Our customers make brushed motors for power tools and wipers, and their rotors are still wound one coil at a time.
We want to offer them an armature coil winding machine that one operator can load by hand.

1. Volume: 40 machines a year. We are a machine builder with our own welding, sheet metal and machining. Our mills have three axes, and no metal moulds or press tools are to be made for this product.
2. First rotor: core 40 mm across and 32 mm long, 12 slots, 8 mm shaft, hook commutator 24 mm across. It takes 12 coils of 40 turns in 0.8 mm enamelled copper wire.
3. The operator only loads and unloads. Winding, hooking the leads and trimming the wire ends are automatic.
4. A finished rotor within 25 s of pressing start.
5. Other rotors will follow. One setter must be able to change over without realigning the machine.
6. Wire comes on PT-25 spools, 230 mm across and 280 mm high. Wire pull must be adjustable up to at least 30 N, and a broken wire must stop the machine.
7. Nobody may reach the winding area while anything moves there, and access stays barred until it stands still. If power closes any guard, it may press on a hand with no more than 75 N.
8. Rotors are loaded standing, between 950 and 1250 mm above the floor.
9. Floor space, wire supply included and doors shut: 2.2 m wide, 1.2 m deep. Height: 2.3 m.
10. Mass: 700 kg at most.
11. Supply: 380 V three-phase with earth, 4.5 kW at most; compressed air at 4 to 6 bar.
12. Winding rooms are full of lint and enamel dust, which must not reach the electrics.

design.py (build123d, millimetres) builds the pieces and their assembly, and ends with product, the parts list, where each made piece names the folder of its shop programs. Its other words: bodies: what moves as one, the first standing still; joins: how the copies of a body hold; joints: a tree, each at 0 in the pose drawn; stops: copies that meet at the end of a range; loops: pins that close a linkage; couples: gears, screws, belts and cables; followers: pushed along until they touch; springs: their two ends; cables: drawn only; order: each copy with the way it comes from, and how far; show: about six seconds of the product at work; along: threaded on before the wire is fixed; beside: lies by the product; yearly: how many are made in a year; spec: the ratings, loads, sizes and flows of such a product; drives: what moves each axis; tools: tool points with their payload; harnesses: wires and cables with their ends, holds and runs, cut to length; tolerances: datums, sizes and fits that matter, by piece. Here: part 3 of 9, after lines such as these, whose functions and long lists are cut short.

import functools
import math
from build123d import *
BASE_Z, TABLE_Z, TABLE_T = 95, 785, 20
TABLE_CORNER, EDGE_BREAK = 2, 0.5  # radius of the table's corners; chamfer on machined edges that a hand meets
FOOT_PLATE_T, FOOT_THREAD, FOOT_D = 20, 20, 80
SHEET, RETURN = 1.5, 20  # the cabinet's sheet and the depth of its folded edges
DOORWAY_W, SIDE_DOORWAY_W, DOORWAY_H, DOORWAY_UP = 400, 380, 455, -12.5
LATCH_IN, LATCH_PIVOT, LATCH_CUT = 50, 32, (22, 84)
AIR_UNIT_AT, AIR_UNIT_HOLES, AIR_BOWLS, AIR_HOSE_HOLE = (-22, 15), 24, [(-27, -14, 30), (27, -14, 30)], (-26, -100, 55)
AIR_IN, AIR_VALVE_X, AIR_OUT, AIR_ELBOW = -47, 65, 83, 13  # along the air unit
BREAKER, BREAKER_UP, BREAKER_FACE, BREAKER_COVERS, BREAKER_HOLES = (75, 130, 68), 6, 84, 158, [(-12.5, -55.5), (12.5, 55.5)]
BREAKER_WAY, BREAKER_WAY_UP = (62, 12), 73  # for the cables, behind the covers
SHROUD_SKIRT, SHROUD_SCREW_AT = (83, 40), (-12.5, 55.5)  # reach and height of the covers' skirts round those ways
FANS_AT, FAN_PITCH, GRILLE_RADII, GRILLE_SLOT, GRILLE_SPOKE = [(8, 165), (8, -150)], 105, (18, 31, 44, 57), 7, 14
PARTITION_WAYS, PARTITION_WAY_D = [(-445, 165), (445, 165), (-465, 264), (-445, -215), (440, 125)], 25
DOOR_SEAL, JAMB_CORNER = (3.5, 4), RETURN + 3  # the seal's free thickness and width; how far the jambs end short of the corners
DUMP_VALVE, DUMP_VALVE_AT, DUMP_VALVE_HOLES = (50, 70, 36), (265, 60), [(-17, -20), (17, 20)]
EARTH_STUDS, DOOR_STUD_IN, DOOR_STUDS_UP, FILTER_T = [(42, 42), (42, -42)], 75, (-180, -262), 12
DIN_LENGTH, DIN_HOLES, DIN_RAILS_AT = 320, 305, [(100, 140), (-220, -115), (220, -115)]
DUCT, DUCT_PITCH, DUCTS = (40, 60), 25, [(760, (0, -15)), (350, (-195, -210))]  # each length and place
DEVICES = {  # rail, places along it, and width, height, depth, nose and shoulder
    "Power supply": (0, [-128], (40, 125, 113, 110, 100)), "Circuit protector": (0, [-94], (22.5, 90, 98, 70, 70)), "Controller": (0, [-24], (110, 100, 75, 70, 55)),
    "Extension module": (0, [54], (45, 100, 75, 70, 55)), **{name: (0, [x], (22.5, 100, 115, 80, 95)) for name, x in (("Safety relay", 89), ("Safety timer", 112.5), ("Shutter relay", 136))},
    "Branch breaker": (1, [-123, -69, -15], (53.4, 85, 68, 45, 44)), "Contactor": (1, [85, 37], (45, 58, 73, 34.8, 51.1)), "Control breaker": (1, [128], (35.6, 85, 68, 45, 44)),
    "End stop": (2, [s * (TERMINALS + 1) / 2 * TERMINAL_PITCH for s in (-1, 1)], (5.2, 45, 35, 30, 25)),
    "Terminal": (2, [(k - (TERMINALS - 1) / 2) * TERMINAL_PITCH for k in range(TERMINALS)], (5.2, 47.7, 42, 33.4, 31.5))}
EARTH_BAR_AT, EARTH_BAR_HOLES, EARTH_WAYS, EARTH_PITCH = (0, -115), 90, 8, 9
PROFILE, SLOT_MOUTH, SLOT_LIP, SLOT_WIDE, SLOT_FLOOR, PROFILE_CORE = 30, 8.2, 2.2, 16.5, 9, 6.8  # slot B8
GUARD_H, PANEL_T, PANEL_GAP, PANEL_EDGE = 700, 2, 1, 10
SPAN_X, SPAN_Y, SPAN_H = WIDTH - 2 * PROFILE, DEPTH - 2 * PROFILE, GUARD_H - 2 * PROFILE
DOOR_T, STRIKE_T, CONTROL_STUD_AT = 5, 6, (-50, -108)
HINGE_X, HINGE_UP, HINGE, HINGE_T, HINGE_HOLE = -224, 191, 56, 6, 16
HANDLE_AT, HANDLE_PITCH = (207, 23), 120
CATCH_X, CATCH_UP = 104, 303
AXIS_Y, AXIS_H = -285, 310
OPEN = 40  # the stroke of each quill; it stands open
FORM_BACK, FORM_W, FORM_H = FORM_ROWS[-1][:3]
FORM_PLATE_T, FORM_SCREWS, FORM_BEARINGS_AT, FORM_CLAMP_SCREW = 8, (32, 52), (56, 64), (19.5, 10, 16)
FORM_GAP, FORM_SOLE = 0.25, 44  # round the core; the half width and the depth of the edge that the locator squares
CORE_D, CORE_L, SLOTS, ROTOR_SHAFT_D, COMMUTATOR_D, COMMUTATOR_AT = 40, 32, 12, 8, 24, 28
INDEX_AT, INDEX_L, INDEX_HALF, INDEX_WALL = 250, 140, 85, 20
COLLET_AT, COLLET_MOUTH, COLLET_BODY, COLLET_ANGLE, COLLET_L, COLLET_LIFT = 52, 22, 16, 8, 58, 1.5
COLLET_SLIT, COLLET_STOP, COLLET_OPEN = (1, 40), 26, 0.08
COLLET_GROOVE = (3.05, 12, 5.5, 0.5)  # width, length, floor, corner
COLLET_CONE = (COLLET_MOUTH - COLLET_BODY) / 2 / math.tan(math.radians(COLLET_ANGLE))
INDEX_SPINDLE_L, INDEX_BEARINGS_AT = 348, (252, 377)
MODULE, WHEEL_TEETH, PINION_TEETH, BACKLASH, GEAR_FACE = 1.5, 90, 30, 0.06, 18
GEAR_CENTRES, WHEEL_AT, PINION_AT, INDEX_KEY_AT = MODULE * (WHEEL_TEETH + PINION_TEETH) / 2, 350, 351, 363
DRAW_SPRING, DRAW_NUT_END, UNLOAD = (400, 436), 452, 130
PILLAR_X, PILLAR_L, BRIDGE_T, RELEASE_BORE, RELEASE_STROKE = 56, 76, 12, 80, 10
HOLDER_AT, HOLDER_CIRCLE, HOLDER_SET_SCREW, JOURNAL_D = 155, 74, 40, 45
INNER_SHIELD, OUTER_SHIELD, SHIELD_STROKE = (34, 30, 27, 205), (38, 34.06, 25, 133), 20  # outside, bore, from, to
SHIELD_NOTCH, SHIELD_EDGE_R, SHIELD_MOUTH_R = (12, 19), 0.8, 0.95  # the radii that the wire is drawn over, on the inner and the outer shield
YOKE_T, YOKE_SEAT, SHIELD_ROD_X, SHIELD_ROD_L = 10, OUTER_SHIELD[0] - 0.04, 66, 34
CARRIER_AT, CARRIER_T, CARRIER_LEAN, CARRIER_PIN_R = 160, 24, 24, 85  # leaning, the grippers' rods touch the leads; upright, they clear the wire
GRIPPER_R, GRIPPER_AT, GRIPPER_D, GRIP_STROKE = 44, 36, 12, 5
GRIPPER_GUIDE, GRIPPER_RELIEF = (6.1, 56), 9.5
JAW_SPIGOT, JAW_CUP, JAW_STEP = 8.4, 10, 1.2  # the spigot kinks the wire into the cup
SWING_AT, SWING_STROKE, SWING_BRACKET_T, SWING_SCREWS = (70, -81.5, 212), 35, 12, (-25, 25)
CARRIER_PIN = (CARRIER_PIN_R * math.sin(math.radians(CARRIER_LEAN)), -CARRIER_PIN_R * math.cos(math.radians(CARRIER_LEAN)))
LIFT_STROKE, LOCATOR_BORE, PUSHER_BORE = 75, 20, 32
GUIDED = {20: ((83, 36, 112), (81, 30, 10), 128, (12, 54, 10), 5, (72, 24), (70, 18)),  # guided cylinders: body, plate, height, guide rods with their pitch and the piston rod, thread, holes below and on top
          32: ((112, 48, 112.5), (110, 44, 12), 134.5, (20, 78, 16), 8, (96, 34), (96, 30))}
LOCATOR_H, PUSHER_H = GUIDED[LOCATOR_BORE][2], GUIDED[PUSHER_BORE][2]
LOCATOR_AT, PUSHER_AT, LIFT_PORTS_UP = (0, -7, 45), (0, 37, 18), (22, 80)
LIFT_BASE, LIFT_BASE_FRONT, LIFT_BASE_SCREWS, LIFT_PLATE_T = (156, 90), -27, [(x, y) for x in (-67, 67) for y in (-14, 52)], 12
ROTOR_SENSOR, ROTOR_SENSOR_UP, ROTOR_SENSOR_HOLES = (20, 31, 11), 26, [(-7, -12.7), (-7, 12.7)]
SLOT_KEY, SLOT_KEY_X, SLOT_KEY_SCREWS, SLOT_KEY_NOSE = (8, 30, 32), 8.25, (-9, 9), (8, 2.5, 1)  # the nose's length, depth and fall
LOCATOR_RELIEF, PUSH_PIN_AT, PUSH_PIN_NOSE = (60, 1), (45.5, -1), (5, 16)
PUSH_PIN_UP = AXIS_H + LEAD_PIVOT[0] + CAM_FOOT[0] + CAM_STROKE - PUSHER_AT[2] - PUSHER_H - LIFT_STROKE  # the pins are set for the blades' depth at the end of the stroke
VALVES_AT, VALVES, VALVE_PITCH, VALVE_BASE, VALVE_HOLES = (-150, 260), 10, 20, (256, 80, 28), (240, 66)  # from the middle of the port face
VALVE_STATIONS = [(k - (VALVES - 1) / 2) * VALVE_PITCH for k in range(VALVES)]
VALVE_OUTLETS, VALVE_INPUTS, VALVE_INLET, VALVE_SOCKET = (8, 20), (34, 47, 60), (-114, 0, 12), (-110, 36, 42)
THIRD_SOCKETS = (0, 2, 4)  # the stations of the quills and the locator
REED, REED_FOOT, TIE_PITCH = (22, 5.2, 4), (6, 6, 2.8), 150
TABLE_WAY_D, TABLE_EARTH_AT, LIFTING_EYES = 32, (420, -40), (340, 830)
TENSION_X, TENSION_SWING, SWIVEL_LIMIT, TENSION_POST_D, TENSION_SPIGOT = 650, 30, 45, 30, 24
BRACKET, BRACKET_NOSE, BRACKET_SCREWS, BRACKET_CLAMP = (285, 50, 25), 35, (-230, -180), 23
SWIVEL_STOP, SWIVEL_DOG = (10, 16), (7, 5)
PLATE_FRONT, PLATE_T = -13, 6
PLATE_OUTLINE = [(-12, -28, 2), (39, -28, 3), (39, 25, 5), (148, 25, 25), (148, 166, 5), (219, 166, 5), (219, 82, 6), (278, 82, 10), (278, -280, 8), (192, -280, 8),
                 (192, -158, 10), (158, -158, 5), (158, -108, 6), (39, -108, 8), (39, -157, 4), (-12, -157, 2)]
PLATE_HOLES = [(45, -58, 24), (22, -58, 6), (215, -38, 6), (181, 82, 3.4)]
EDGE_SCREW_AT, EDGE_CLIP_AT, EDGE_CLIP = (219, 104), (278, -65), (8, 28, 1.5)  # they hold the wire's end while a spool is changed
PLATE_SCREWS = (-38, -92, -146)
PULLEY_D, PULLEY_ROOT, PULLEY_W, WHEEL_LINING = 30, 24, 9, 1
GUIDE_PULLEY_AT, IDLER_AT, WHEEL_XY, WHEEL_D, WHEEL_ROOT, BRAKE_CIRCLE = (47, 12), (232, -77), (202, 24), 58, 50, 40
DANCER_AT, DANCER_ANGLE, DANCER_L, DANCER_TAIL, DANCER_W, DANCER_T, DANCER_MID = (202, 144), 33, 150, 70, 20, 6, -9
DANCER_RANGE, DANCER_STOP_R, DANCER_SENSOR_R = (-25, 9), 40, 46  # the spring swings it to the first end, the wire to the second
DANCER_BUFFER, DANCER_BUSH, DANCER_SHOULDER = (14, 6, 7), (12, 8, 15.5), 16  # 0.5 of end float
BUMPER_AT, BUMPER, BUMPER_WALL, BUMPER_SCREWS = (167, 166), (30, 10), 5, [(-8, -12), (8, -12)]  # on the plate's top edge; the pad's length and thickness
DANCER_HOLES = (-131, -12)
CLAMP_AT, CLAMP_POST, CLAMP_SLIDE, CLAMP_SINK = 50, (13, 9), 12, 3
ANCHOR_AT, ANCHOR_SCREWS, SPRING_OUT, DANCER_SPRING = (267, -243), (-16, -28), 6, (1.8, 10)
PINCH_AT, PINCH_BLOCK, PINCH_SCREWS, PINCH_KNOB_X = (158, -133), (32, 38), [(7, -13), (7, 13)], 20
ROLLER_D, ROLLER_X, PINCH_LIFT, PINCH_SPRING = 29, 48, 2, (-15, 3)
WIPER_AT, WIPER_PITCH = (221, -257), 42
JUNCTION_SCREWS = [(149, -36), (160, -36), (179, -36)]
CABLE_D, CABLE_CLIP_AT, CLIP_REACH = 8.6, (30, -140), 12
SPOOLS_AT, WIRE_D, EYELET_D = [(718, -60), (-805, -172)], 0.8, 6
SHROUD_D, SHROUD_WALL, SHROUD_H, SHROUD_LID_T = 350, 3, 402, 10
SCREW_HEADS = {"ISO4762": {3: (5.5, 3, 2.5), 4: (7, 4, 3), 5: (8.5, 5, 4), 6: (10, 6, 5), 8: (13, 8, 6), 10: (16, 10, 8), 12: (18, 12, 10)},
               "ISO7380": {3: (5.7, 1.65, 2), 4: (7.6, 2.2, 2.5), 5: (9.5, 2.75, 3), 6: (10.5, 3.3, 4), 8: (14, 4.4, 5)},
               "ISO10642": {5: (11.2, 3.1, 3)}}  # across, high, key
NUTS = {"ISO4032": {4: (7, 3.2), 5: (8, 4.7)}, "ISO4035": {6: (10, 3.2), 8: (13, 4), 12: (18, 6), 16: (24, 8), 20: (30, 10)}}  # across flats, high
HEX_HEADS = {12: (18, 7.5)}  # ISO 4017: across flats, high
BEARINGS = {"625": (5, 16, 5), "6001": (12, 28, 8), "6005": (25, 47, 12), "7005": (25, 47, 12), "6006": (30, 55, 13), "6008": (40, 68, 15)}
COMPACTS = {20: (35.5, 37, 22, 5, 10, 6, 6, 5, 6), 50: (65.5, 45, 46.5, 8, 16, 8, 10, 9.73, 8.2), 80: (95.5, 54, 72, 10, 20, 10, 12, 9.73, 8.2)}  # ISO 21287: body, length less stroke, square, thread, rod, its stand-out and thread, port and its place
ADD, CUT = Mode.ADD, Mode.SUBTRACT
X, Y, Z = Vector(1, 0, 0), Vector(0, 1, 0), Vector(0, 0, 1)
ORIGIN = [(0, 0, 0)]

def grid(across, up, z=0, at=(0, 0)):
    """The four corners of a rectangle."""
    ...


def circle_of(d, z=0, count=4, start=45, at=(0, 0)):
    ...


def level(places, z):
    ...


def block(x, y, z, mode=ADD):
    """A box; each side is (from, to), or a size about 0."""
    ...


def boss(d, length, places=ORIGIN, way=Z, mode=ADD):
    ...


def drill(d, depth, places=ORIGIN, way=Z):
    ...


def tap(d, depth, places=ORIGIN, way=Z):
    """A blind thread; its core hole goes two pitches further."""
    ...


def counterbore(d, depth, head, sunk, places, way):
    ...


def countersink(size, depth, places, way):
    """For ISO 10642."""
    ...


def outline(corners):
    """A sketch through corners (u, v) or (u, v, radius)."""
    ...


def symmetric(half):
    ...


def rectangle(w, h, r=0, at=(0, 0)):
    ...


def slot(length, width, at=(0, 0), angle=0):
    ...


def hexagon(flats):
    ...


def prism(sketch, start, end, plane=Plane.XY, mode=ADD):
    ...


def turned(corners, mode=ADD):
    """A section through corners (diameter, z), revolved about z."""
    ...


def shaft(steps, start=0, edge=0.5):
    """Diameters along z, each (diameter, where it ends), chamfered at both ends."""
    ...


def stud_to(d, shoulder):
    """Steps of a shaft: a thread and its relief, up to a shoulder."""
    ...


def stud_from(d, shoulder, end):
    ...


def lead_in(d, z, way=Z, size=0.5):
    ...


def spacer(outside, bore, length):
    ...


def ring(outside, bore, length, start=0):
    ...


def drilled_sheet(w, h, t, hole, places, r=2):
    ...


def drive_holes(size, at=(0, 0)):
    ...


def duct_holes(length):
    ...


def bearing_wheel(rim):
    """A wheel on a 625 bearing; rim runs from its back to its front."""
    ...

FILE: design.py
def make_collet():
    """Its fingers are made open by COLLET_OPEN; the cone, which is that much smaller, shuts them on the shaft."""
    mouth, body, (wide, length, floor, corner) = COLLET_MOUTH + COLLET_OPEN, COLLET_BODY - 0.04, COLLET_GROOVE
    with BuildPart() as collet:
        turned([(0, 0), (mouth, 0), (body, COLLET_CONE * (mouth - body) / (COLLET_MOUTH - COLLET_BODY)), (body, COLLET_L), (0, COLLET_L)])
        counterbore(6.8, COLLET_L, ROTOR_SHAFT_D + COLLET_OPEN, COLLET_STOP, ORIGIN, Z)  # the rotor's shaft stops on the step
        lead_in(ROTOR_SHAFT_D + COLLET_OPEN, 0, size=1)
        drill(8, 14, [(0, 0, COLLET_L)], -Z)  # M8
        block(COLLET_SLIT[0], COLLET_MOUTH, (0, COLLET_SLIT[1]), CUT)
        block(COLLET_MOUTH, COLLET_SLIT[0], (0, COLLET_SLIT[1]), CUT)
        with BuildPart(mode=CUT) as groove:
            extrude(Plane((floor, 0, COLLET_L), x_dir=Z, z_dir=X) * slot(2 * length, wide), amount=COLLET_BODY)
            fillet(groove.edges().group_by(Axis.X)[0], corner)
    return collet.part


def make_draw_rod():
    length = DRAW_SPRING[1] - COLLET_AT - COLLET_L
    with BuildPart() as rod:
        shaft([*stud_to(8, 0), (10, length), *stud_from(8, length, length + 12)], -12)  # M8 at both ends
    return rod.part


def make_draw_nut():
    skirt, end = DRAW_SPRING[0] + COLLET_LIFT - DRAW_SPRING[1], DRAW_NUT_END - DRAW_SPRING[1]
    with BuildPart() as nut:
        shaft([(32, end)], skirt)  # the skirt stops on the spindle
        drill(26, -skirt, way=-Z)
        drill(8, end)  # M8
        for s in (-1, 1):
            block((s * 13.5, s * 20), 32, (2, end), CUT)
    return nut.part


def gear_section(teeth):
    """Involute teeth at 20 degrees, one of them on the x axis."""
    pitch = MODULE * teeth / 2
    base, root, tip = pitch * math.cos(math.radians(20)), pitch - 1.25 * MODULE, pitch + MODULE
    involute = lambda r: math.tan(math.acos(min(base / r, 1))) - math.acos(min(base / r, 1))
    half = lambda r: (math.pi * MODULE / 2 - BACKLASH) / (2 * pitch) + involute(pitch) - involute(r)
    flank = lambda k, s, r: (r * math.cos(2 * math.pi * k / teeth + s * half(r)), r * math.sin(2 * math.pi * k / teeth + s * half(r)))
    low, edges = max(base, root), []
    for k in range(teeth):
        edges += [Edge.make_three_point_arc(*(flank(k, s, r) for r in (low, pitch, tip))) for s in (-1, 1)]
        edges += [Edge.make_line(flank(k, -1, tip), flank(k, 1, tip)), Edge.make_line(flank(k, 1, root), flank(k + 1, -1, root))]
        edges += [Edge.make_line(flank(k, s, root), flank(k, s, low)) for s in (-1, 1) if low > root]
    return Face(Wire(edges))


def make_index_wheel():
    length = INDEX_BEARINGS_AT[1] - WHEEL_AT
    with BuildPart() as wheel:
        prism(gear_section(WHEEL_TEETH), 0, GEAR_FACE)
        boss(44, length - 1)
        boss(38, length)
        drill(30, length)
        block((0, 18.3), 8, (0, length), CUT)  # DIN 6885
    return wheel.part


def make_index_pinion():
    length = 32
    with BuildPart() as pinion:
        prism(gear_section(PINION_TEETH), 0, GEAR_FACE)
        boss(38, length)
        drill(19, length)
        block((0, 12.3), 6, (0, length), CUT)  # DIN 6885
        drill(5, 20, [(0, 0, 25)], X)  # M5
    return pinion.part


def make_index_spacer():
    return spacer(36, 30.1, WHEEL_AT - INDEX_BEARINGS_AT[0] - 13)


def make_pillar():
    with BuildPart() as pillar:
        shaft([*stud_to(8, 0), (16, PILLAR_L)], -12)  # M8
        tap(8, 14, [(0, 0, PILLAR_L)], -Z)
        drill(5, 16, [(-8, 0, PILLAR_L / 2)], X)  # tommy bar
    return pillar.part


def make_release_bridge():
    with BuildPart() as bridge:
        prism(rectangle(2 * PILLAR_X + 24, 90, 6), 0, BRIDGE_T)
        drill(25, BRIDGE_T)
        drill(9, BRIDGE_T, [(s * PILLAR_X, 0, 0) for s in (-1, 1)])
        drill(8, BRIDGE_T, grid(COMPACTS[RELEASE_BORE][2], COMPACTS[RELEASE_BORE][2]))  # M8
    return bridge.part


def make_shield_holder():
    journal, face, d = CARRIER_AT - HOLDER_AT, INDEX_AT - HOLDER_AT, JOURNAL_D - 0.05
    with BuildPart() as holder:
        shaft([(d, journal - 1.85), (42.5, journal), (d, journal + CARRIER_T + 0.1), (50, face - 12), (90, face), (54.97, face + 2)])  # DIN 471 groove; the spigot holds the front bearing
        counterbore(INNER_SHIELD[1], face, INNER_SHIELD[0], INNER_SHIELD[3] - HOLDER_AT, ORIGIN, Z)
        drill(46, 10, [(0, 0, face - 6)])
        drill(6.6, 12, circle_of(HOLDER_CIRCLE, face), -Z)
        drill(5, 25, [(0, 0, HOLDER_SET_SCREW)], -X)  # M5
    return holder.part


def inner_shield_blank():
    outside, bore, start, end = INNER_SHIELD
    half, deep = SHIELD_NOTCH[0] / 2, SHIELD_NOTCH[1]
    with BuildPart() as blank:
        turned([(bore, 0), (outside - 0.02, 0), (outside - 0.02, end - start - 0.5), (outside - 1.02, end - start), (bore, end - start)])
        prism(symmetric([(half + 4, -1), (half + 4, 0), (half, 0, 2), (half, deep, 3.5)]), -outside, outside, Plane.YZ, CUT)  # bares one hook on each side, and lets the finger in
    return blank.part


def make_inner_shield():
    with BuildPart() as shield:
        add(inner_shield_blank())
        fillet([edge for edge in shield.edges() if edge.bounding_box().max.Z < SHIELD_NOTCH[1] + 1], SHIELD_EDGE_R)
    return shield.part


def make_outer_shield():
    outside, bore, start, end = OUTER_SHIELD
    with BuildPart() as shield:
        turned([(bore, 0, SHIELD_MOUTH_R), (outside, 0, SHIELD_MOUTH_R), (outside, end - start), (bore, end - start)])  # rolled mouth
    return shield.part


def make_shield_yoke():
    with BuildPart() as yoke:
        boss(56, YOKE_T)
        prism(slot(SHIELD_ROD_X + 20, 20, (SHIELD_ROD_X / 2, 0)), 0, YOKE_T)
        fillet(yoke.edges().filter_by(Axis.Z).filter_by_position(Axis.X, 20, 27), 8)
        drill(YOKE_SEAT, YOKE_T)
        drill(6.6, YOKE_T, [(SHIELD_ROD_X, 0, 0)])
    return yoke.part


def make_shield_rod():
    with BuildPart() as rod:
        shaft([(12, SHIELD_ROD_L), *stud_from(6, SHIELD_ROD_L, SHIELD_ROD_L + 10)])  # M6
        drill(4, 12, [(-6, 0, SHIELD_ROD_L - 12)], X)  # tommy bar
        tap(6, 13)
    return rod.part


def make_gripper_carrier():
    grippers = [(0, s * GRIPPER_R) for s in (1, -1)]
    with BuildPart() as carrier:
        prism(symmetric([(10, -CARRIER_PIN_R - 10, 8), (19, -62, 20), (19, -34, 10), (32, -14, 20), (32, 14, 20), (19, 34, 10), (19, 63, 5)]), 0, CARRIER_T)
        drill(JOURNAL_D, CARRIER_T)
        counterbore(11, CARRIER_T, GRIPPER_D, 12, level(grippers, 0), Z)
        tap(4, 11, [p for at in grippers for p in grid(COMPACTS[20][2], COMPACTS[20][2], CARRIER_T, at)], -Z)
        drill(8, CARRIER_T, [(0, -CARRIER_PIN_R, 0)])
    return carrier.part


def make_gripper_tube():
    with BuildPart() as tube:
        length = CARRIER_AT + 12 - GRIPPER_AT
        shaft([(GRIPPER_D + 0.03, length)])
        counterbore(GRIPPER_GUIDE[0], length, GRIPPER_RELIEF, length - GRIPPER_GUIDE[1], [(0, 0, length)], -Z)  # the rod is guided at the nose
        drill(JAW_CUP, JAW_STEP)
    return tube.part


def make_gripper_rod():
    length = CARRIER_AT + CARRIER_T + 6 - GRIPPER_AT
    with BuildPart() as rod:
        turned([(0, -4), (GRIPPER_D - 5, -4), (GRIPPER_D, -1.5), (GRIPPER_D, 0), (JAW_SPIGOT, 0), (JAW_SPIGOT, JAW_STEP), (6, JAW_STEP),
                (6, length), (0, length)])  # M6 at the end, tightened against the bottom of the piston rod's hole
    return rod.part


def make_swing_bracket():
    """Flat: x points toward the housing, y up."""
    reach = INDEX_AT - SWING_AT[2]
    with BuildPart() as bracket:
        block((-20, reach), 64, (0, SWING_BRACKET_T))
        drill(14, SWING_BRACKET_T)
        drill(4, SWING_BRACKET_T, grid(COMPACTS[20][2], COMPACTS[20][2]))  # M4
        drill(6.6, reach + 20, [(-20, y, SWING_BRACKET_T / 2) for y in SWING_SCREWS], X)
    return bracket.part


def make_swing_eye():
    reach = SWING_AT[0] - COMPACTS[20][5] - CARRIER_PIN[0]
    with BuildPart() as eye:
        shaft([*stud_to(6, 0), (12, 12), (24, reach + 10)], -10)  # M6
        for s in (-1, 1):
            block((s * 6, s * 13), 26, (12, reach + 10), CUT)
        prism(slot(16.5, 8.05, (0, reach)), -7, 7, Plane.YZ, CUT)
    return eye.part


# ======== Lifts


def make_lift_base():
    with BuildPart() as base:
        prism(rectangle(*LIFT_BASE, 4, (0, LIFT_BASE_FRONT + LIFT_BASE[1] / 2)), 0, PUSHER_AT[2])
        block(86, (LIFT_BASE_FRONT, 12), (0, LOCATOR_AT[2]))
        drill(9, PUSHER_AT[2], level(LIFT_BASE_SCREWS, 0))
        counterbore(5.5, LOCATOR_AT[2], 10, LOCATOR_AT[2] - 8, grid(*GUIDED[LOCATOR_BORE][5], at=LOCATOR_AT), Z)
        counterbore(9, PUSHER_AT[2], 14, PUSHER_AT[2] - 8, grid(*GUIDED[PUSHER_BORE][5], at=PUSHER_AT), Z)
        tap(3, 10, [(x, LIFT_BASE_FRONT, ROTOR_SENSOR_UP + z) for x, z in ROTOR_SENSOR_HOLES], Y)
    return base.part


def make_locator_plate():
    """Its wings square the open forms by the whole width of their plates."""
    inner, outer, half = OPEN + FORM_BACK + 1, OPEN + FORM_BACK + FORM_PLATE_T + 1, FORM_SOLE + 2
    front, rear, top = -LOCATOR_AT[1] - half, half - LOCATOR_AT[1], AXIS_H - FORM_SOLE - LOCATOR_AT[2] - LOCATOR_H - LIFT_STROKE
    with BuildPart() as plate:
        prism(symmetric([(inner, -17, 7), (inner, front, 2), (outer, front, 2), (outer, rear, 2), (inner, rear, 2), (inner, 17, 7)]), 0, top)
        block(2 * inner, (front, rear), (LIFT_PLATE_T, top), CUT)
        for s in (-1, 1):
            block((s * LOCATOR_RELIEF[0], s * inner), (front, rear), (LIFT_PLATE_T - LOCATOR_RELIEF[1], top), CUT)
        counterbore(5.5, LIFT_PLATE_T, 10, 8, grid(*GUIDED[LOCATOR_BORE][6], LIFT_PLATE_T), -Z)
        counterbore(4.5, LIFT_PLATE_T, 8, 5, [(SLOT_KEY_X, y, 0) for y in SLOT_KEY_SCREWS], Z)
    return plate.part


def make_slot_key():
    """With the locator up, the rotor goes in with one slot on this ridge, and is then clamped."""
    (thick, length, high), (nose, deep, fall), crest = SLOT_KEY, SLOT_KEY_NOSE, 1.2
    flank, side, front = (thick - crest) / math.tan(math.radians(360 / SLOTS)), -thick / 2, -length / 2
    with BuildPart() as key:
        prism(outline([(-thick / 2, 0), (thick / 2, 0), (thick / 2, high - flank), (crest - thick / 2, high), (-thick / 2, high)]), -length / 2, length / 2, Plane.XZ)
        prism(outline([(side, front), (side + 0.6, front), (side, front + nose)]), high - deep, high, mode=CUT)  # the pointed nose finds the slot
        prism(outline([(side + crest, front), (-side, front), (-side, front + 1.5 * nose), (side + 3.5, front + 1.5 * nose)]), high - deep, high, mode=CUT)
        prism(outline([(front, high - fall), (front + nose, high), (front, high)]), side, -side, Plane.YZ, CUT)
        tap(4, 10, [(0, y, 0) for y in SLOT_KEY_SCREWS])
    return key.part


def make_pusher_bar():
    x, y = PUSH_PIN_AT
    with BuildPart() as bar:
        prism(rectangle(118, 48, 4), 0, LIFT_PLATE_T)
        counterbore(9, LIFT_PLATE_T, 14, 8, grid(*GUIDED[PUSHER_BORE][6], LIFT_PLATE_T), -Z)
        drill(8, LIFT_PLATE_T, [(s * x, y, 0) for s in (-1, 1)])  # M8
    return bar.part


def make_push_pin():
    """Its slim nose follows the cam up behind the form; the tip is z = 0."""
    d, length = PUSH_PIN_NOSE
    with BuildPart() as pin:
        shaft([(8, -length), (d, 0)], 2 - PUSH_PIN_UP)  # M8
        drill(3, 8, [(-4, 0, -length - 4)], X)  # tommy bar
    return pin.part


# ======== Tensioners and wire supply


def make_right_bracket():
    length, w, t = BRACKET
    with BuildPart() as bracket:
        block((BRACKET_NOSE - length, BRACKET_NOSE), w, t)
        drill(TENSION_SPIGOT, t, [(0, 0, -t / 2)])
        block((0, BRACKET_NOSE), 2, t, CUT)
        drill(9, w / 2, [(BRACKET_CLAMP, 0, 0)], -Y)
        drill(8, w / 2, [(BRACKET_CLAMP, 0, 0)], Y)  # M8
        drill(SWIVEL_STOP[0], w / 2, way=Y)  # M10 for the stop screw
        counterbore(11, t, 18, 11, [(x, 0, t / 2) for x in BRACKET_SCREWS], -Z)
    return bracket.part


def make_left_bracket():
    with BuildPart() as bracket:
        mirror(make_right_bracket(), Plane.YZ)
    return bracket.part


def make_tension_post():
    """z is the height over the flyer axis; the plate lies on the side +y."""
    shoulder, groove, swing = BRACKET[2] - AXIS_H, BRACKET[2] / 2 - AXIS_H, math.radians(SWIVEL_LIMIT)
    floor = (BRACKET[1] / 2 - SWIVEL_STOP[1]) * math.cos(swing) - (SWIVEL_DOG[0] / 2 - 0.5) * math.sin(swing)
    half = SWIVEL_DOG[0] / 2 + 0.2
    with BuildPart() as post:
        shaft([(TENSION_SPIGOT - 0.02, shoulder), (TENSION_POST_D, 5), (10, 14)], -AXIS_H, 1)
        chamfer(post.edges().filter_by(GeomType.CIRCLE).group_by(SortBy.RADIUS)[-1], EDGE_BREAK)
        drill(EYELET_D, TENSION_POST_D, [(-TENSION_POST_D / 2, 0, 0)], X)
        block(TENSION_POST_D, (-PLATE_FRONT, TENSION_POST_D), (-160, -25), CUT)
        drill(6, TENSION_POST_D, [(0, -TENSION_POST_D / 2, z) for z in PLATE_SCREWS], Y)  # M6
        block(TENSION_POST_D, (floor, TENSION_POST_D), (groove - half, groove + half), CUT)  # the stop screw's dog meets this floor
    return post.part


def along_dancer(s, n=0, swing=0):
    a = math.radians(DANCER_ANGLE + swing)
    return DANCER_AT[0] + s * math.cos(a) - n * math.sin(a), DANCER_AT[1] + s * math.sin(a) + n * math.cos(a)


DANCER_STOPS = [along_dancer(-DANCER_STOP_R, -(DANCER_W + DANCER_BUFFER[0]) / 2, DANCER_RANGE[1])]
BUMPER_HOLES = [(BUMPER_AT[0] + x, BUMPER_AT[1] + y) for x, y in BUMPER_SCREWS]
DANCER_PULLEY_AT, SENSOR_AT, SPRING_TOP = along_dancer(-DANCER_L), along_dancer(-DANCER_SENSOR_R, swing=3), along_dancer(CLAMP_AT + CLAMP_POST[0], CLAMP_POST[1])
LOOSE_ROLLER_AT, FIXED_ROLLER_AT = (PINCH_AT[0] + ROLLER_X, PINCH_AT[1]), (PINCH_AT[0] + ROLLER_X + ROLLER_D, PINCH_AT[1])
PINCH_HOLES = [(PINCH_AT[0] + x, PINCH_AT[1] + y) for x, y in PINCH_SCREWS]
WIPER_HOLES = [(WIPER_AT[0] + s * WIPER_PITCH / 2, WIPER_AT[1]) for s in (-1, 1)]
ANCHOR_HOLES = [(ANCHOR_AT[0], ANCHOR_AT[1] + y) for y in ANCHOR_SCREWS]

def make_tension_plate():
    back = -PLATE_T / 2
    holes = [(6.6, [(0, y) for y in PLATE_SCREWS]), (6, [DANCER_AT] + DANCER_STOPS),  # M6, and reamed for the stop pin
             (5, [GUIDE_PULLEY_AT, IDLER_AT, FIXED_ROLLER_AT] + WIPER_HOLES + BUMPER_HOLES),  # M5
             (4, ANCHOR_HOLES + [CABLE_CLIP_AT]),  # M4
             (8, [SENSOR_AT]),  # M8 x 1
             (22.1, [WHEEL_XY]), (4.5, circle_of(BRAKE_CIRCLE, count=3, start=90, at=WHEEL_XY)), (5.5, PINCH_HOLES), (3.4, JUNCTION_SCREWS)]
    with BuildPart() as plate:
        prism(outline(PLATE_OUTLINE), back, -back)
        for d, places in holes + [(d, [(x, y)]) for x, y, d in PLATE_HOLES]:
            drill(d, PLATE_T, level(places, back))
        tap(3, 12, [(*EDGE_SCREW_AT, 0)], -X)
    return plate.part


def make_dancer_arm():
    back, half = -DANCER_T / 2, DANCER_W / 2
    with BuildPart() as arm:
        prism(outline([(-DANCER_L - half, -half, 9), (DANCER_TAIL, -half), (DANCER_TAIL, half), (-DANCER_L - half, half, 9)]), back, -back)
        drill(DANCER_BUSH[0], DANCER_T, [(0, 0, back)])
        drill(5, DANCER_T, [(s, 0, back) for s in (-DANCER_L, *DANCER_HOLES, CLAMP_AT)])  # M5
        drill(3, DANCER_W, [(0, -half, 0)], Y)  # M3 for the screw that locks the bush, for either hand
        tap(3, 9, [(DANCER_TAIL, 0, 0)], -X)
    return arm.part


def make_dancer_weight():
    with BuildPart() as weight:
        shaft([(22, 24)], edge=2)
        counterbore(3.4, 24, 6.5, 6, [(0, 0, 24)], -Z)
    return weight.part


def make_bumper_pad():
    """When the wire breaks, the arm's edge lands on the whole length of this block of urethane, 80 Shore A."""
    (length, t), slope = BUMPER, math.tan(math.radians(DANCER_ANGLE + DANCER_RANGE[0]))
    edge = Vector(along_dancer(0, DANCER_W / 2, DANCER_RANGE[0])) - Vector(BUMPER_AT)
    with BuildPart() as pad:
        prism(outline([(length / 2, 0), (-length / 2, 0), *((x, edge.Y + (x - edge.X) * slope) for x in (-length / 2, length / 2))]), -t / 2, t / 2)
    return pad.part


def make_bumper_bracket():
    """It lies behind the plate and hooks over its edge, round the pad."""
    (length, t), wall, back = BUMPER, BUMPER_WALL, PLATE_FRONT - PLATE_T
    with BuildPart() as bracket:
        block(length, (-30, wall), (back - wall, back))
        block(length, (0, wall), (back, PLATE_FRONT + t))
        block(length, (-6, wall), (PLATE_FRONT + t, PLATE_FRONT + t + 2))
        drill(5.5, wall, level(BUMPER_SCREWS, back), -Z)
    return bracket.part


def make_spring_clamp():
    """Slid along the arm, or turned end for end, it sets the wire tension at which the dancer floats."""
    x, y = CLAMP_POST
    with BuildPart() as clamp:
        prism(rectangle(28, 32, 3, (5, 0)), -2 * DANCER_T, 0)
        block(60, DANCER_W + 0.2, (-2 * DANCER_T, -DANCER_T), CUT)
        for wide, deep in ((5.5, DANCER_T), (10, CLAMP_SINK)):
            prism(slot(CLAMP_SLIDE + wide, wide, (CLAMP_SLIDE / 2, 0)), -deep, 0, mode=CUT)
        drill(4, DANCER_T, [(x, s * y, 0) for s in (-1, 1)], -Z)  # M4, for either hand
    return clamp.part


def make_spring_anchor():
    with BuildPart() as anchor:
        prism(rectangle(16, 42, 2, (0, ANCHOR_SCREWS[1] / 2)), PLATE_FRONT, 0)
        drill(4, -PLATE_FRONT, way=-Z)  # M4
        counterbore(4.5, -PLATE_FRONT, 8, 2, [(0, y, 0) for y in ANCHOR_SCREWS], -Z)
    return anchor.part


def make_brake_wheel():
    """The wire lies a turn and a quarter round the groove, which is lined with rubber."""
    root = WHEEL_ROOT - 2 * WHEEL_LINING
    with BuildPart() as wheel:
        turned([(8, -6), (WHEEL_D, -6), (WHEEL_D, -4.5), (root, -2), (root, 2), (WHEEL_D, 4.5), (WHEEL_D, 7), (WHEEL_D - 2, 8), (22, 8), (22, 17), (8, 17)])
        drill(4, 11, [(0, 0, 12.5)], Y)  # M4
    return wheel.part


def make_pinch_roller():
    half = PULLEY_W / 2
    return bearing_wheel([(ROLLER_D - 1, -half), (ROLLER_D, 0.5 - half), (ROLLER_D, half - 0.5), (ROLLER_D - 1, half)])


def make_pinch_block():
    """z runs along the plunger; the plate lies on the side +x."""
    length, high = PINCH_BLOCK
    with BuildPart() as body:
        shaft([(16, -30), (26, -20), (23, 0)], -38)
        block(-2 * PLATE_FRONT, high, (0, length))
        drill(18, length)
        counterbore(8, 38, 12, 26, ORIGIN, -Z)  # M8, and the spring's room
        drill(6, high, [(0, -high / 2, PINCH_KNOB_X)], Y)  # M6, for either hand
        tap(5, 10, [(-PLATE_FRONT, y, z) for z, y in PINCH_SCREWS], -X)
    return body.part


def make_pinch_plunger():
    with BuildPart() as plunger:
        shaft([(17.95, ROLLER_X + 7)], 3)
        block(PULLEY_W + 3, 18, (ROLLER_X - ROLLER_D / 2 - 2, ROLLER_X + 7), CUT)
        drill(5, 18, [(-9, 0, ROLLER_X)], X)
        prism(slot(4.05 + PINCH_LIFT + 1, 4.05, (0, PINCH_KNOB_X + (PINCH_LIFT - 1) / 2), 90), -9, 9, Plane.XZ, CUT)  # for the knob's dog
    return plunger.part


def make_pinch_screw():
    with BuildPart() as screw:
        shaft([(26, 12), *stud_from(8, 12, 60)], edge=1)  # M8
    return screw.part


def make_spring_seat():
    with BuildPart() as seat:
        turned([(0, 0), (11.8, 0), (11.8, 3), (7.5, 3), (7.5, 5.5), (6.5, 6), (0, 6)])
    return seat.part


def make_pinch_nut():
    with BuildPart() as nut:
        shaft([(26, 12)], edge=1)
        drill(8, 12)  # M8
    return nut.part


def make_pinch_knob():
    with BuildPart() as knob:
        shaft([(4, -9.5), *stud_to(6, 0), (20, 38), (25.5, 45)], -15)  # dog, M6
    return knob.part


def make_wiper_base():
    return drilled_sheet(58, 38, 9, 5.5, [(s * WIPER_PITCH / 2, 0) for s in (-1, 1)])


def make_wiper_strap():
    with BuildPart() as strap:
        add(drilled_sheet(54, 12, 3, 5.5, [(s * WIPER_PITCH / 2, 0) for s in (-1, 1)]))
        drill(4, 3)  # M4 for the knob that presses the felts on the wire
    return strap.part


def make_shroud():
    return ring(SHROUD_D, SHROUD_D - 2 * SHROUD_WALL, SHROUD_H)


def make_shroud_lid():
    with BuildPart() as lid:
        boss(SHROUD_D, SHROUD_LID_T)
        boss(SHROUD_D - 2 * SHROUD_WALL - 1, 2, way=-Z)
        drill(EYELET_D, SHROUD_LID_T + 2, [(0, 0, -2)])
    return lid.part


# ======== Bought parts, to their catalogue sizes


@functools.cache
def make_standard(name):
    """Screws, nuts and dowels by their standard's name."""
    kind, size = name.split()
    d, length = (*map(float, size.lstrip("M").split("x")), 0)[:2]
    with BuildPart() as part:
        if kind in NUTS:
            flats, high = NUTS[kind][d]
            prism(hexagon(flats), 0, high)
            drill(d, high)
        elif kind == "ISO2338":
            shaft([(d, length)], edge=d / 10)
        elif kind == "ISO4026":
            boss(d, length, way=-Z)
            prism(hexagon(d / 2), -0.45 * d, 0, mode=CUT)
        elif kind == "ISO4017":
            boss(d, length, way=-Z)
            prism(hexagon(HEX_HEADS[d][0]), 0, HEX_HEADS[d][1])
        else:
            across, high, key = SCREW_HEADS[kind][d]
            head = {"ISO4762": [(d, 0), (across, 0), (across, 0.9 * high), (across - 0.2 * high, high)],
                    "ISO7380": [(d, 0), (across, 0), (across, 0.15 * high), (0.9 * across, 0.45 * high), (1.25 * key, high)],
                    "ISO10642": [(d, -high), (across, 0)]}[kind]
            top = head[-1][1]
            turned([(0, -length), (d, -length), *head, (0, top)])
            prism(hexagon(key), top - 0.55 * high, top, mode=CUT)
    return part.part


def make_bearing_inner(number):
    bore, outside, wide = BEARINGS[number]
    return ring(bore + 0.32 * (outside - bore), bore, wide)


def make_bearing_outer(number):
    bore, outside, wide = BEARINGS[number]
    return ring(outside, bore + 0.32 * (outside - bore) + 0.2, wide)


def make_lock_nut(thread, outside, wide):
    with BuildPart() as nut:
        shaft([(outside, wide)])
        drill(thread, wide)
        with PolarLocations(outside / 2, 4):
            Box(4, 5, 2 * wide, mode=CUT)
    return nut.part


def make_panel_nut(thread, flats, high):
    with BuildPart() as nut:
        prism(hexagon(flats), 0, high)
        drill(thread, high)
    return nut.part


def make_circlip(groove, outside, t):
    with BuildPart() as clip:
        boss(outside, t)
        drill(groove, t)
        block((0, outside), min(0.8 * groove, 4), (0, t), CUT)
    return clip.part


def make_spring_pin(d, length):
    with BuildPart() as pin:
        shaft([(d, length)], edge=d / 10)
        drill(0.6 * d, length)
        block(d / 10, (0, d), (0, length), CUT)
    return pin.part


def make_key(width, high, length):
    with BuildPart() as key:
        prism(slot(length, width), 0, high)
    return key.part


def make_stepped(steps, start):
    """Pins, posts, plugs and shoulder screws."""
    with BuildPart() as part:
        shaft(steps, start, 0.3)
    return part.part


def make_levelling_foot():
    with BuildPart() as foot:
        turned([(0, 0), (FOOT_D, 0, 2), (FOOT_D, 12, 6), (34, 24), (FOOT_THREAD, 24), (FOOT_THREAD, 135), (0, 135)])
        prism(hexagon(27), 24, 34)
    return foot.part


def make_gland(thread, flats, bore):
    with BuildPart() as gland:
        turned([(bore, -8), (thread, -8), (thread, 0), (thread - 0.8, 0), (thread - 0.8, 5.5), (flats + 2.2, 5.5), (flats + 2.2, 19), (thread - 0.8, 25), (bore, 25)])
        prism(hexagon(flats), 0, 3.5)
        drill(bore, 3.5)
    return gland.part


def make_slot_grommet():
    length, wide = BREAKER_WAY
    with BuildPart() as grommet:
        for over, low, high in ((3, 0, 1), (0, -SHEET, 0), (1.5, -SHEET - 1, -SHEET)):
            prism(slot(length + over, wide + over), low, high)
        prism(slot(length - 3, wide - 3), -SHEET - 1, 1, mode=CUT)
    return grommet.part


def make_sealing_grommet(bore):
    """Its raised membrane sheds wire ends and oil."""
    d, t = TABLE_WAY_D, TABLE_T
    with BuildPart() as grommet:
        turned([(bore, 5), (d, 4), (d + 6, 2), (d + 6, 0), (d, 0), (d, -t), (d + 3, -t), (d - 2, -t - 3), (d - 5, -t - 3), (d - 5, 1), (bore, 2)])
    return grommet.part


def make_grommet(bore):
    """Its membrane closes round one cable."""
    d, t = PARTITION_WAY_D, SHEET
    with BuildPart() as grommet:
        turned([(bore, 3), (d + 6, 3), (d + 6, 0), (d, 0), (d, -t), (d + 3, -t), (d - 2, -t - 3), (d - 8, -t - 3), (d - 8, 0), (bore, 0)])
    return grommet.part


def make_door_seal():
    """Foam strip round a doorway; the shut door's folded edge presses it."""
    t, wide = DOOR_SEAL
    with BuildPart() as seal:
        block(DOORWAY_W, DOORWAY_H, (0, wide))
        block(DOORWAY_W - 2 * t, DOORWAY_H - 2 * t, (0, wide), CUT)
    return seal.part


def make_cable_bush():
    with BuildPart() as bush:
        turned([(9, 1.5), (14, 1.5), (14, 0), (11, 0), (11, -PROFILE), (12.2, -PROFILE), (10.5, -PROFILE - 2), (9, -PROFILE - 2)])
    return bush.part


def barbs(w, h, t):
    """Spring catches on the sides of a body w wide, behind a panel t thick."""
    for s in (-1, 1):
        prism(outline([(s * (w / 2 - 1), -t), (s * (w / 2 + 0.7), -t), (s * (w / 2 - 1), -t - 8)]), -h / 2, h / 2, Plane.XZ)


def make_latch_case():
    w, h = LATCH_CUT
    with BuildPart() as case:
        prism(rectangle(w + 4, h + 6, 2), 0, 3)
        block(w - 0.4, h - 0.4, (-RETURN, 0))
        barbs(w - 0.4, 30, SHEET)
        block(w - 3, 40, (-RETURN, 0), CUT)
        drill(10.1, RETURN + 3, [(0, LATCH_PIVOT, -RETURN)])
    return case.part


def make_latch_handle():
    with BuildPart() as handle:
        prism(rectangle(18, 52, 2, (0, -17)), 3.1, 5.5)
        boss(10, RETURN + 3.3, [(0, 0, -RETURN - 0.2)])
        block(7, 7, (-RETURN - 3.2, -RETURN))
        drill(5, 12, [(0, 0, -RETURN - 3.2)])
    return handle.part


def make_lock_barrel():
    with BuildPart() as barrel:
        shaft([(16, 3)])
        block(1.8, 8, (0.5, 3), CUT)  # keyway
    return barrel.part


def make_pad(w, h, t):
    with BuildPart() as pad:
        prism(rectangle(w, h, 1), 0, t)
    return pad.part


def make_latch_cam():
    with BuildPart() as cam:
        prism(slot(LATCH_IN + 20, 18, (LATCH_IN / 2 + 1, 0)), -3, 0)
        block(7.1, 7.1, (-3, 0), CUT)
        for s in (-1, 1):  # ramps, which draw the door in
            prism(outline([(s, 0), (s * 9, 0), (s * 9, -2.4)]), 15, LATCH_IN + 20, Plane.YZ, CUT)
    return cam.part


SHROUD_SCREWS = [(s * SHROUD_SCREW_AT[0], s * SHROUD_SCREW_AT[1], BREAKER[2] - 7) for s in (1, -1)]


def make_breaker_case():
    w, h, deep = BREAKER
    with BuildPart() as case:
        block(w, h, (0, deep - 7))
        block(w, BREAKER_FACE, (0, deep))
        block(14, 18.4, (deep - 16, deep), CUT)
        drill(6.1, 20, [(-10, 0, deep - 9)], X)
        for x in (-w / 3, 0, w / 3):  # terminal mouths
            for s in (-1, 1):
                block((x - 8, x + 8), (s * (h / 2 - 14), s * h / 2), (14, 36), CUT)
        counterbore(4.5, deep, 8, deep - 10, level(BREAKER_HOLES, deep), -Z)
        drill(3, 8, SHROUD_SCREWS, -Z)  # M3 for the covers
        with Locations(*grid(w, h - 20, deep - 20)):
            Box(2, 12, 4, mode=CUT)  # for the covers' catches
    return case.part


def make_terminal_cover():
    """It is screwed over the end of the main breaker and stands on the back wall all round; the wires leave through that wall."""
    w, h, deep = BREAKER
    with BuildPart() as cover:
        for reach, high in ((BREAKER_COVERS / 2, deep - 5.5), SHROUD_SKIRT):
            block(w + 3, (BREAKER_FACE / 2, reach), (0, high))
        block(w, (0, BREAKER_COVERS / 2 - 1.5), (0, deep - 7), CUT)
        block(w, (0, SHROUD_SKIRT[0] - 1.5), (0, SHROUD_SKIRT[1] - 1.5), CUT)
        drill(3.4, 7, [(*SHROUD_SCREW_AT, deep)], -Z)
        prism(symmetric([(w / 2, deep - 22), (w / 2, deep - 18)]), 5 - h / 2, 15 - h / 2, Plane.XZ)
        prism(symmetric([(w / 2, deep - 22), (w / 2 - 0.6, deep - 18)]), 5 - h / 2, 15 - h / 2, Plane.XZ, CUT)  # leaves two catches
    return cover.part


def make_breaker_toggle():
    with BuildPart() as toggle:
        block(13.6, 9, (-4, 26))
        boss(6, 19.6, [(-9.8, 0, 0)], X)
        drill(5, 14, [(-7, 0, 17)], X)  # for a lock-off hasp
    return toggle.part


def make_air_unit():
    """Filter-regulator, lubricator and shut-off valve, G1/4; the wall is z = 0, the pipe runs along x at z = 30."""
    with BuildPart() as unit:
        block((AIR_IN, AIR_OUT), 28, (10, 50))
        block(13.2, 61.2, (0, 4))
        block(4, 24, (0, 10))
        boss(27, 50, [(-27, 0, 30)], Y)  # knob
        boss(16, 36, [(27, 0, 30)], Y)  # drip dome
        prism(rectangle(30, 30, 3, (-27, 0)), 50, 62)  # gauge
        drill(24, 6, AIR_BOWLS, Y)
        drill(6, AIR_OUT - AIR_IN, [(AIR_IN, 0, 30)], X)
        drill(13.16, 9, [(AIR_IN, 0, 30), (AIR_OUT - 9, 0, 30)], X)
        drill(14.04, 22, [(AIR_VALVE_X, 14, 30)], -Y)
        drill(5.5, 4, [(0, s * AIR_UNIT_HOLES, 0) for s in (-1, 1)])
    return unit.part


def make_air_knob():
    """With the plug of the shut-off valve."""
    with BuildPart() as knob:
        shaft([(14, 14), (30, 26)], -8)
        block(30, 8, (26, 40))
        drill(6, 14, [(-7, 0, 0)], X)
        drill(7, 8, [(8, -4, 33)], Y)  # for a padlock
    return knob.part


def make_air_bowl():
    with BuildPart() as bowl:
        turned([(0, -6), (24, -6), (24, 0), (27, 0), (27, 60, 6), (12, 60), (12, 68), (8, 68), (8, 88), (0, 88)])
    return bowl.part


def make_air_elbow():
    with BuildPart() as elbow:
        shaft([(13.16, 0), (16, 20)], -8)
        boss(14, 22, [(0, 0, AIR_ELBOW)], X)
        drill(6, 24, [(0, 0, -8)])
        counterbore(6, 22, 8, 17, [(22, 0, AIR_ELBOW)], -X)
    return elbow.part


def make_throttle(port):
    """One-way flow control with an elbow for tube 6."""
    deep = 4 if port == 5 else 6
    with BuildPart() as throttle:
        shaft([(port, 0), (port + 5, 17), (5, 21), (8, 26)], -deep, 0.3)
        boss(9.6, 19, [(0, 0, 9)], X)
        drill(2.5, deep + 10, [(0, 0, -deep)])
        counterbore(3, 19, 6, 12, [(19, 0, 9)], -X)
    return throttle.part


def make_tie_mount():
    """The bundle runs along x."""
    with BuildPart() as mount:
        prism(rectangle(19, 19, 2), 0, 1.5)
        block(11, 5, (0, 5))
        block(6, 5, (1.5, 3.7), CUT)
    return mount.part


def make_fan_frame():
    with BuildPart() as frame:
        for z in (0, 33):
            prism(rectangle(120, 120, 6), z, z + 5)
        boss(119, 38)
        drill(115, 38)
        boss(64, 5)
        with PolarLocations(44, 3, 30):
            Box(29, 6, 5, align=(Align.CENTER, Align.CENTER, Align.MIN))
        boss(12, 30)
        drill(4.3, 38, grid(FAN_PITCH, FAN_PITCH))
    return frame.part


def make_fan_rotor():
    with BuildPart() as rotor:
        boss(64, 32, [(0, 0, 5.4)])
        with Locations((0, 0, 21)):
            with PolarLocations(40, 5):
                Box(28, 36, 1.5, rotation=(40, 0, 0))
        drill(12.1, 30.1)
    return rotor.part


def make_filter_frame():
    with BuildPart() as frame:
        prism(rectangle(124, 124, 6), 0, 5)
        boss(122, FILTER_T)
        drill(118, FILTER_T - 2)
        with Locations((0, 0, FILTER_T)):
            with GridLocations(26, 26, 3, 3):
                Box(23, 23, FILTER_T, mode=CUT)
        drill(4.3, 5, grid(FAN_PITCH, FAN_PITCH))
    return frame.part


def make_dump_valve():
    """The air enters from below; the coil stands on the side -x."""
    w, h, deep = DUMP_VALVE
    with BuildPart() as valve:
        prism(rectangle(w, h, 3), 0, deep)
        block((-w / 2, -w / 2 - 34), 22, (4, 32))
        boss(16, 28, [(w / 2, 0, deep / 2)], X)  # silencer
        for s in (-1, 1):
            counterbore(6, h / 2, 8, 18, [(0, s * h / 2, deep / 2)], Y * -s)
        counterbore(4.5, deep, 8, deep - 10, level(DUMP_VALVE_HOLES, deep), -Z)
    return valve.part


def make_reed_switch():
    with BuildPart() as switch:
        prism(rectangle(*REED[:2], 1), 0, REED[2])
        block(*REED_FOOT[:2], (1, REED_FOOT[2]))  # catches under the slot's lips
    return switch.part


def make_servo_drive(size):
    w, h, deep = size
    with BuildPart() as drive:
        block(w, h, (0, 3))
        block(w, h - 25, (0, deep))
        with Locations((0, 0, 27)):
            with GridLocations(w / 8, 1, 7, 1):
                Box(w / 14, h, 45, mode=CUT)  # heat sink
        for y in (31, 8, -19, -50):  # sockets
            prism(rectangle(12, 17, at=(0.2 * w, y)), deep - 6, deep, mode=CUT)
        prism(rectangle(0.3 * w, 96, at=(-0.2 * w, -12)), deep - 7, deep, mode=CUT)  # motor terminals
        block(34, (-h / 2, 20 - h / 2), (62, 74), CUT)  # supply terminals
        block((17.5, 32.5), (-h / 2, 20 - h / 2), (54, 62), CUT)  # safe torque off, and the brake's supply
        drill(5, 3, drive_holes(size))
    return drive.part


def duct_slots(length):
    count = length // DUCT_PITCH - 1
    return [(k - (count - 1) / 2) * DUCT_PITCH for k in range(count)]


def make_din_rail():
    with BuildPart() as rail:
        prism(symmetric([(13.5, 0), (13.5, 6.5), (17.5, 6.5), (17.5, 7.5), (12.5, 7.5), (12.5, 1)]), -DIN_LENGTH / 2, DIN_LENGTH / 2, Plane.YZ)  # EN 60715, 35 x 7.5
        drill(4.5, 1, [(s * DIN_HOLES / 2, 0, 0) for s in (-1, 1)])
    return rail.part


def make_rail_device(name):
    """Its back lies on the rail's face, z = 0; the claws catch behind the rail's lips."""
    w, h, deep, nose, shoulder = DEVICES[name][2]
    with BuildPart() as device:
        block(w, h, (-4, shoulder))
        block(w, nose, (0, deep))
        prism(symmetric([(18, -4), (17, -1.05), (17.6, -1.05), (17.6, 0)]), -w, w, Plane.YZ, CUT)
        block(w, (-22, -19), (-4, 10), CUT)  # lets the lower claw spring
        for s in (-1, 1):
            block(w - 2.6, (s * (h / 2 - 8), s * h / 2), (0.55 * shoulder - 3, 0.55 * shoulder + 3), CUT)  # terminals
    return device.part


def make_duct(length):
    w, high = DUCT
    with BuildPart() as duct:
        prism(symmetric([(w / 2, 0), (w / 2, high - 3), (w / 2 + 0.6, high - 3), (w / 2, high), (w / 2 - 2, high), (w / 2 - 2, 2)]), -length / 2, length / 2, Plane.YZ)
        with Locations(*[(x, 0, high) for x in duct_slots(length)]):
            Box(10, w + 2, 2 * (high - 8), mode=CUT)
        drill(4.5, 2, [(x, 0, 0) for x in duct_holes(length)])
    return duct.part


def make_duct_cover(length):
    w, high = DUCT
    with BuildPart() as cover:
        prism(symmetric([(w / 2 + 0.7, high), (w / 2 + 0.7, high - 3), (w / 2, high - 3), (w / 2 + 0.7, high - 7), (w / 2 + 2, high - 7), (w / 2 + 2, high + 1.5, 1)]), -length / 2, length / 2, Plane.YZ)
    return cover.part


def make_earth_bar():
    with BuildPart() as bar:
        block(EARTH_BAR_HOLES + 14, 12, (0, 8))
        drill(4.5, 8, [(s * EARTH_BAR_HOLES / 2, 0, 0) for s in (-1, 1)])
        drill(4.6, 12, [((k - (EARTH_WAYS - 1) / 2) * EARTH_PITCH, -6, 4) for k in range(EARTH_WAYS)], Y)
    return bar.part


def make_valve_island():
    """Each station has two outlets and two or three sensor sockets in the face y = 0."""
    length, deep, high = VALVE_BASE
    with BuildPart() as island:
        block(length, (0, deep), (0, high))
        block(VALVES * VALVE_PITCH, (0, 14), (high, VALVE_INPUTS[-1] + 8))  # input rail
        block((VALVE_SOCKET[0], -VALVES * VALVE_PITCH / 2), (0, 2 * VALVE_SOCKET[1]), (high, 55))  # socket for coils and inputs
        for x in VALVE_STATIONS:
            prism(rectangle(18, 64, 1, (x, deep - 32)), high, 52)
            prism(rectangle(16, 30, 2, (x, deep + 13)), high + 2, 60)  # coil
        boss(5, 2, [(x, deep - 12, 52) for x in VALVE_STATIONS])  # manual overrides
        drill(6, 14, [(x, 0, z) for x in VALVE_STATIONS for z in VALVE_OUTLETS], Y)  # push-in 6
        drill(8, 7, [(x, 0, z) for k, x in enumerate(VALVE_STATIONS) for z in VALVE_INPUTS[:3 if k in THIRD_SOCKETS else 2]], Y)  # M8 sockets
        drill(8, 18, [VALVE_INLET], Y)  # push-in 8
        boss(16, 24, [(length / 2, y, high / 2) for y in (22, 44)], X)  # silencers
        drill(5.5, high, [(s * VALVE_HOLES[0] / 2, VALVE_HOLES[1], 0) for s in (-1, 1)])
    return island.part


def slot_clip(reach, wide):
    """A split, barbed neck that snaps into the slot of a profile whose face is at x = reach."""
    mid = -PROFILE / 2
    for s in (-1, 1):
        prism(outline([(reach, mid + s * 2.6), (reach, mid + s * 4), (reach + SLOT_LIP, mid + s * 4), (reach + SLOT_LIP, mid + s * 4.55), (reach + 6, mid + s * 3.4), (reach + 6, mid + s * 2.6)]), -wide / 2, wide / 2, Plane.XZ)


def make_panel_block():
    with BuildPart() as holder:
        block(2 * PANEL_EDGE, 18, (-22, -PANEL_T))
        slot_clip(PANEL_EDGE, 18)
        drill(5, 14, way=-Z)
    return holder.part


def make_door_magnet():
    reach = SPAN_H / 2 - CATCH_UP
    with BuildPart() as magnet:
        block((-11, reach), 30, (-24, -DOOR_T - STRIKE_T))
        slot_clip(reach, 30)
    return magnet.part


def make_hammer_nut():
    with BuildPart() as nut:
        turned([(5, -4.2), (12.4, -4.2), (16, -2.4), (16, 0), (7.6, 0), (7.6, 1.6), (5, 1.6)])  # slot nut B8
        block(20, 7.8, 20, Mode.INTERSECT)
    return nut.part


def make_post_cap():
    with BuildPart() as cap:
        prism(rectangle(PROFILE, PROFILE, 2), 0, 3)
        boss(PROFILE_CORE + 0.04, 8, way=-Z)
    return cap.part


def hinge_leaf(side, knuckles):
    prism(outline([(0, -HINGE / 2), (side * HINGE / 2, -HINGE / 2, 4), (side * HINGE / 2, HINGE / 2, 4), (0, HINGE / 2)]), -HINGE_T, 0)
    drill(2 * HINGE_T + 0.4, HINGE, [(0, -HINGE / 2, 0)], Y)
    for start, end in knuckles:
        boss(2 * HINGE_T - 0.2, end - start, [(0, start, 0)], Y)
        block((side * 2, side * 8), (start, end), (-HINGE_T, 0))
    countersink(5, HINGE_T, [(side * HINGE_HOLE, s * HINGE_HOLE, 0) for s in (-1, 1)], -Z)


def make_hinge_fixed():
    with BuildPart() as leaf:
        hinge_leaf(-1, [(-HINGE / 2, -12), (12, HINGE / 2)])
        boss(5, HINGE, [(0, -HINGE / 2, 0)], Y)
    return leaf.part


def make_hinge_moving():
    with BuildPart() as leaf:
        hinge_leaf(1, [(-11.9, 11.9)])
        drill(5.1, HINGE, [(0, -HINGE / 2, 0)], Y)
    return leaf.part


def make_handle():
    end = HANDLE_PITCH / 2
    with BuildPart() as handle:
        prism(symmetric([(end - 12, 28, 6), (end - 12, 0), (end + 14, 0), (end + 12, 22, 10), (end - 4, 42, 10)]), -11, 11, Plane.YZ)
        drill(6, 12, [(0, s * end, 0) for s in (-1, 1)])
    return handle.part
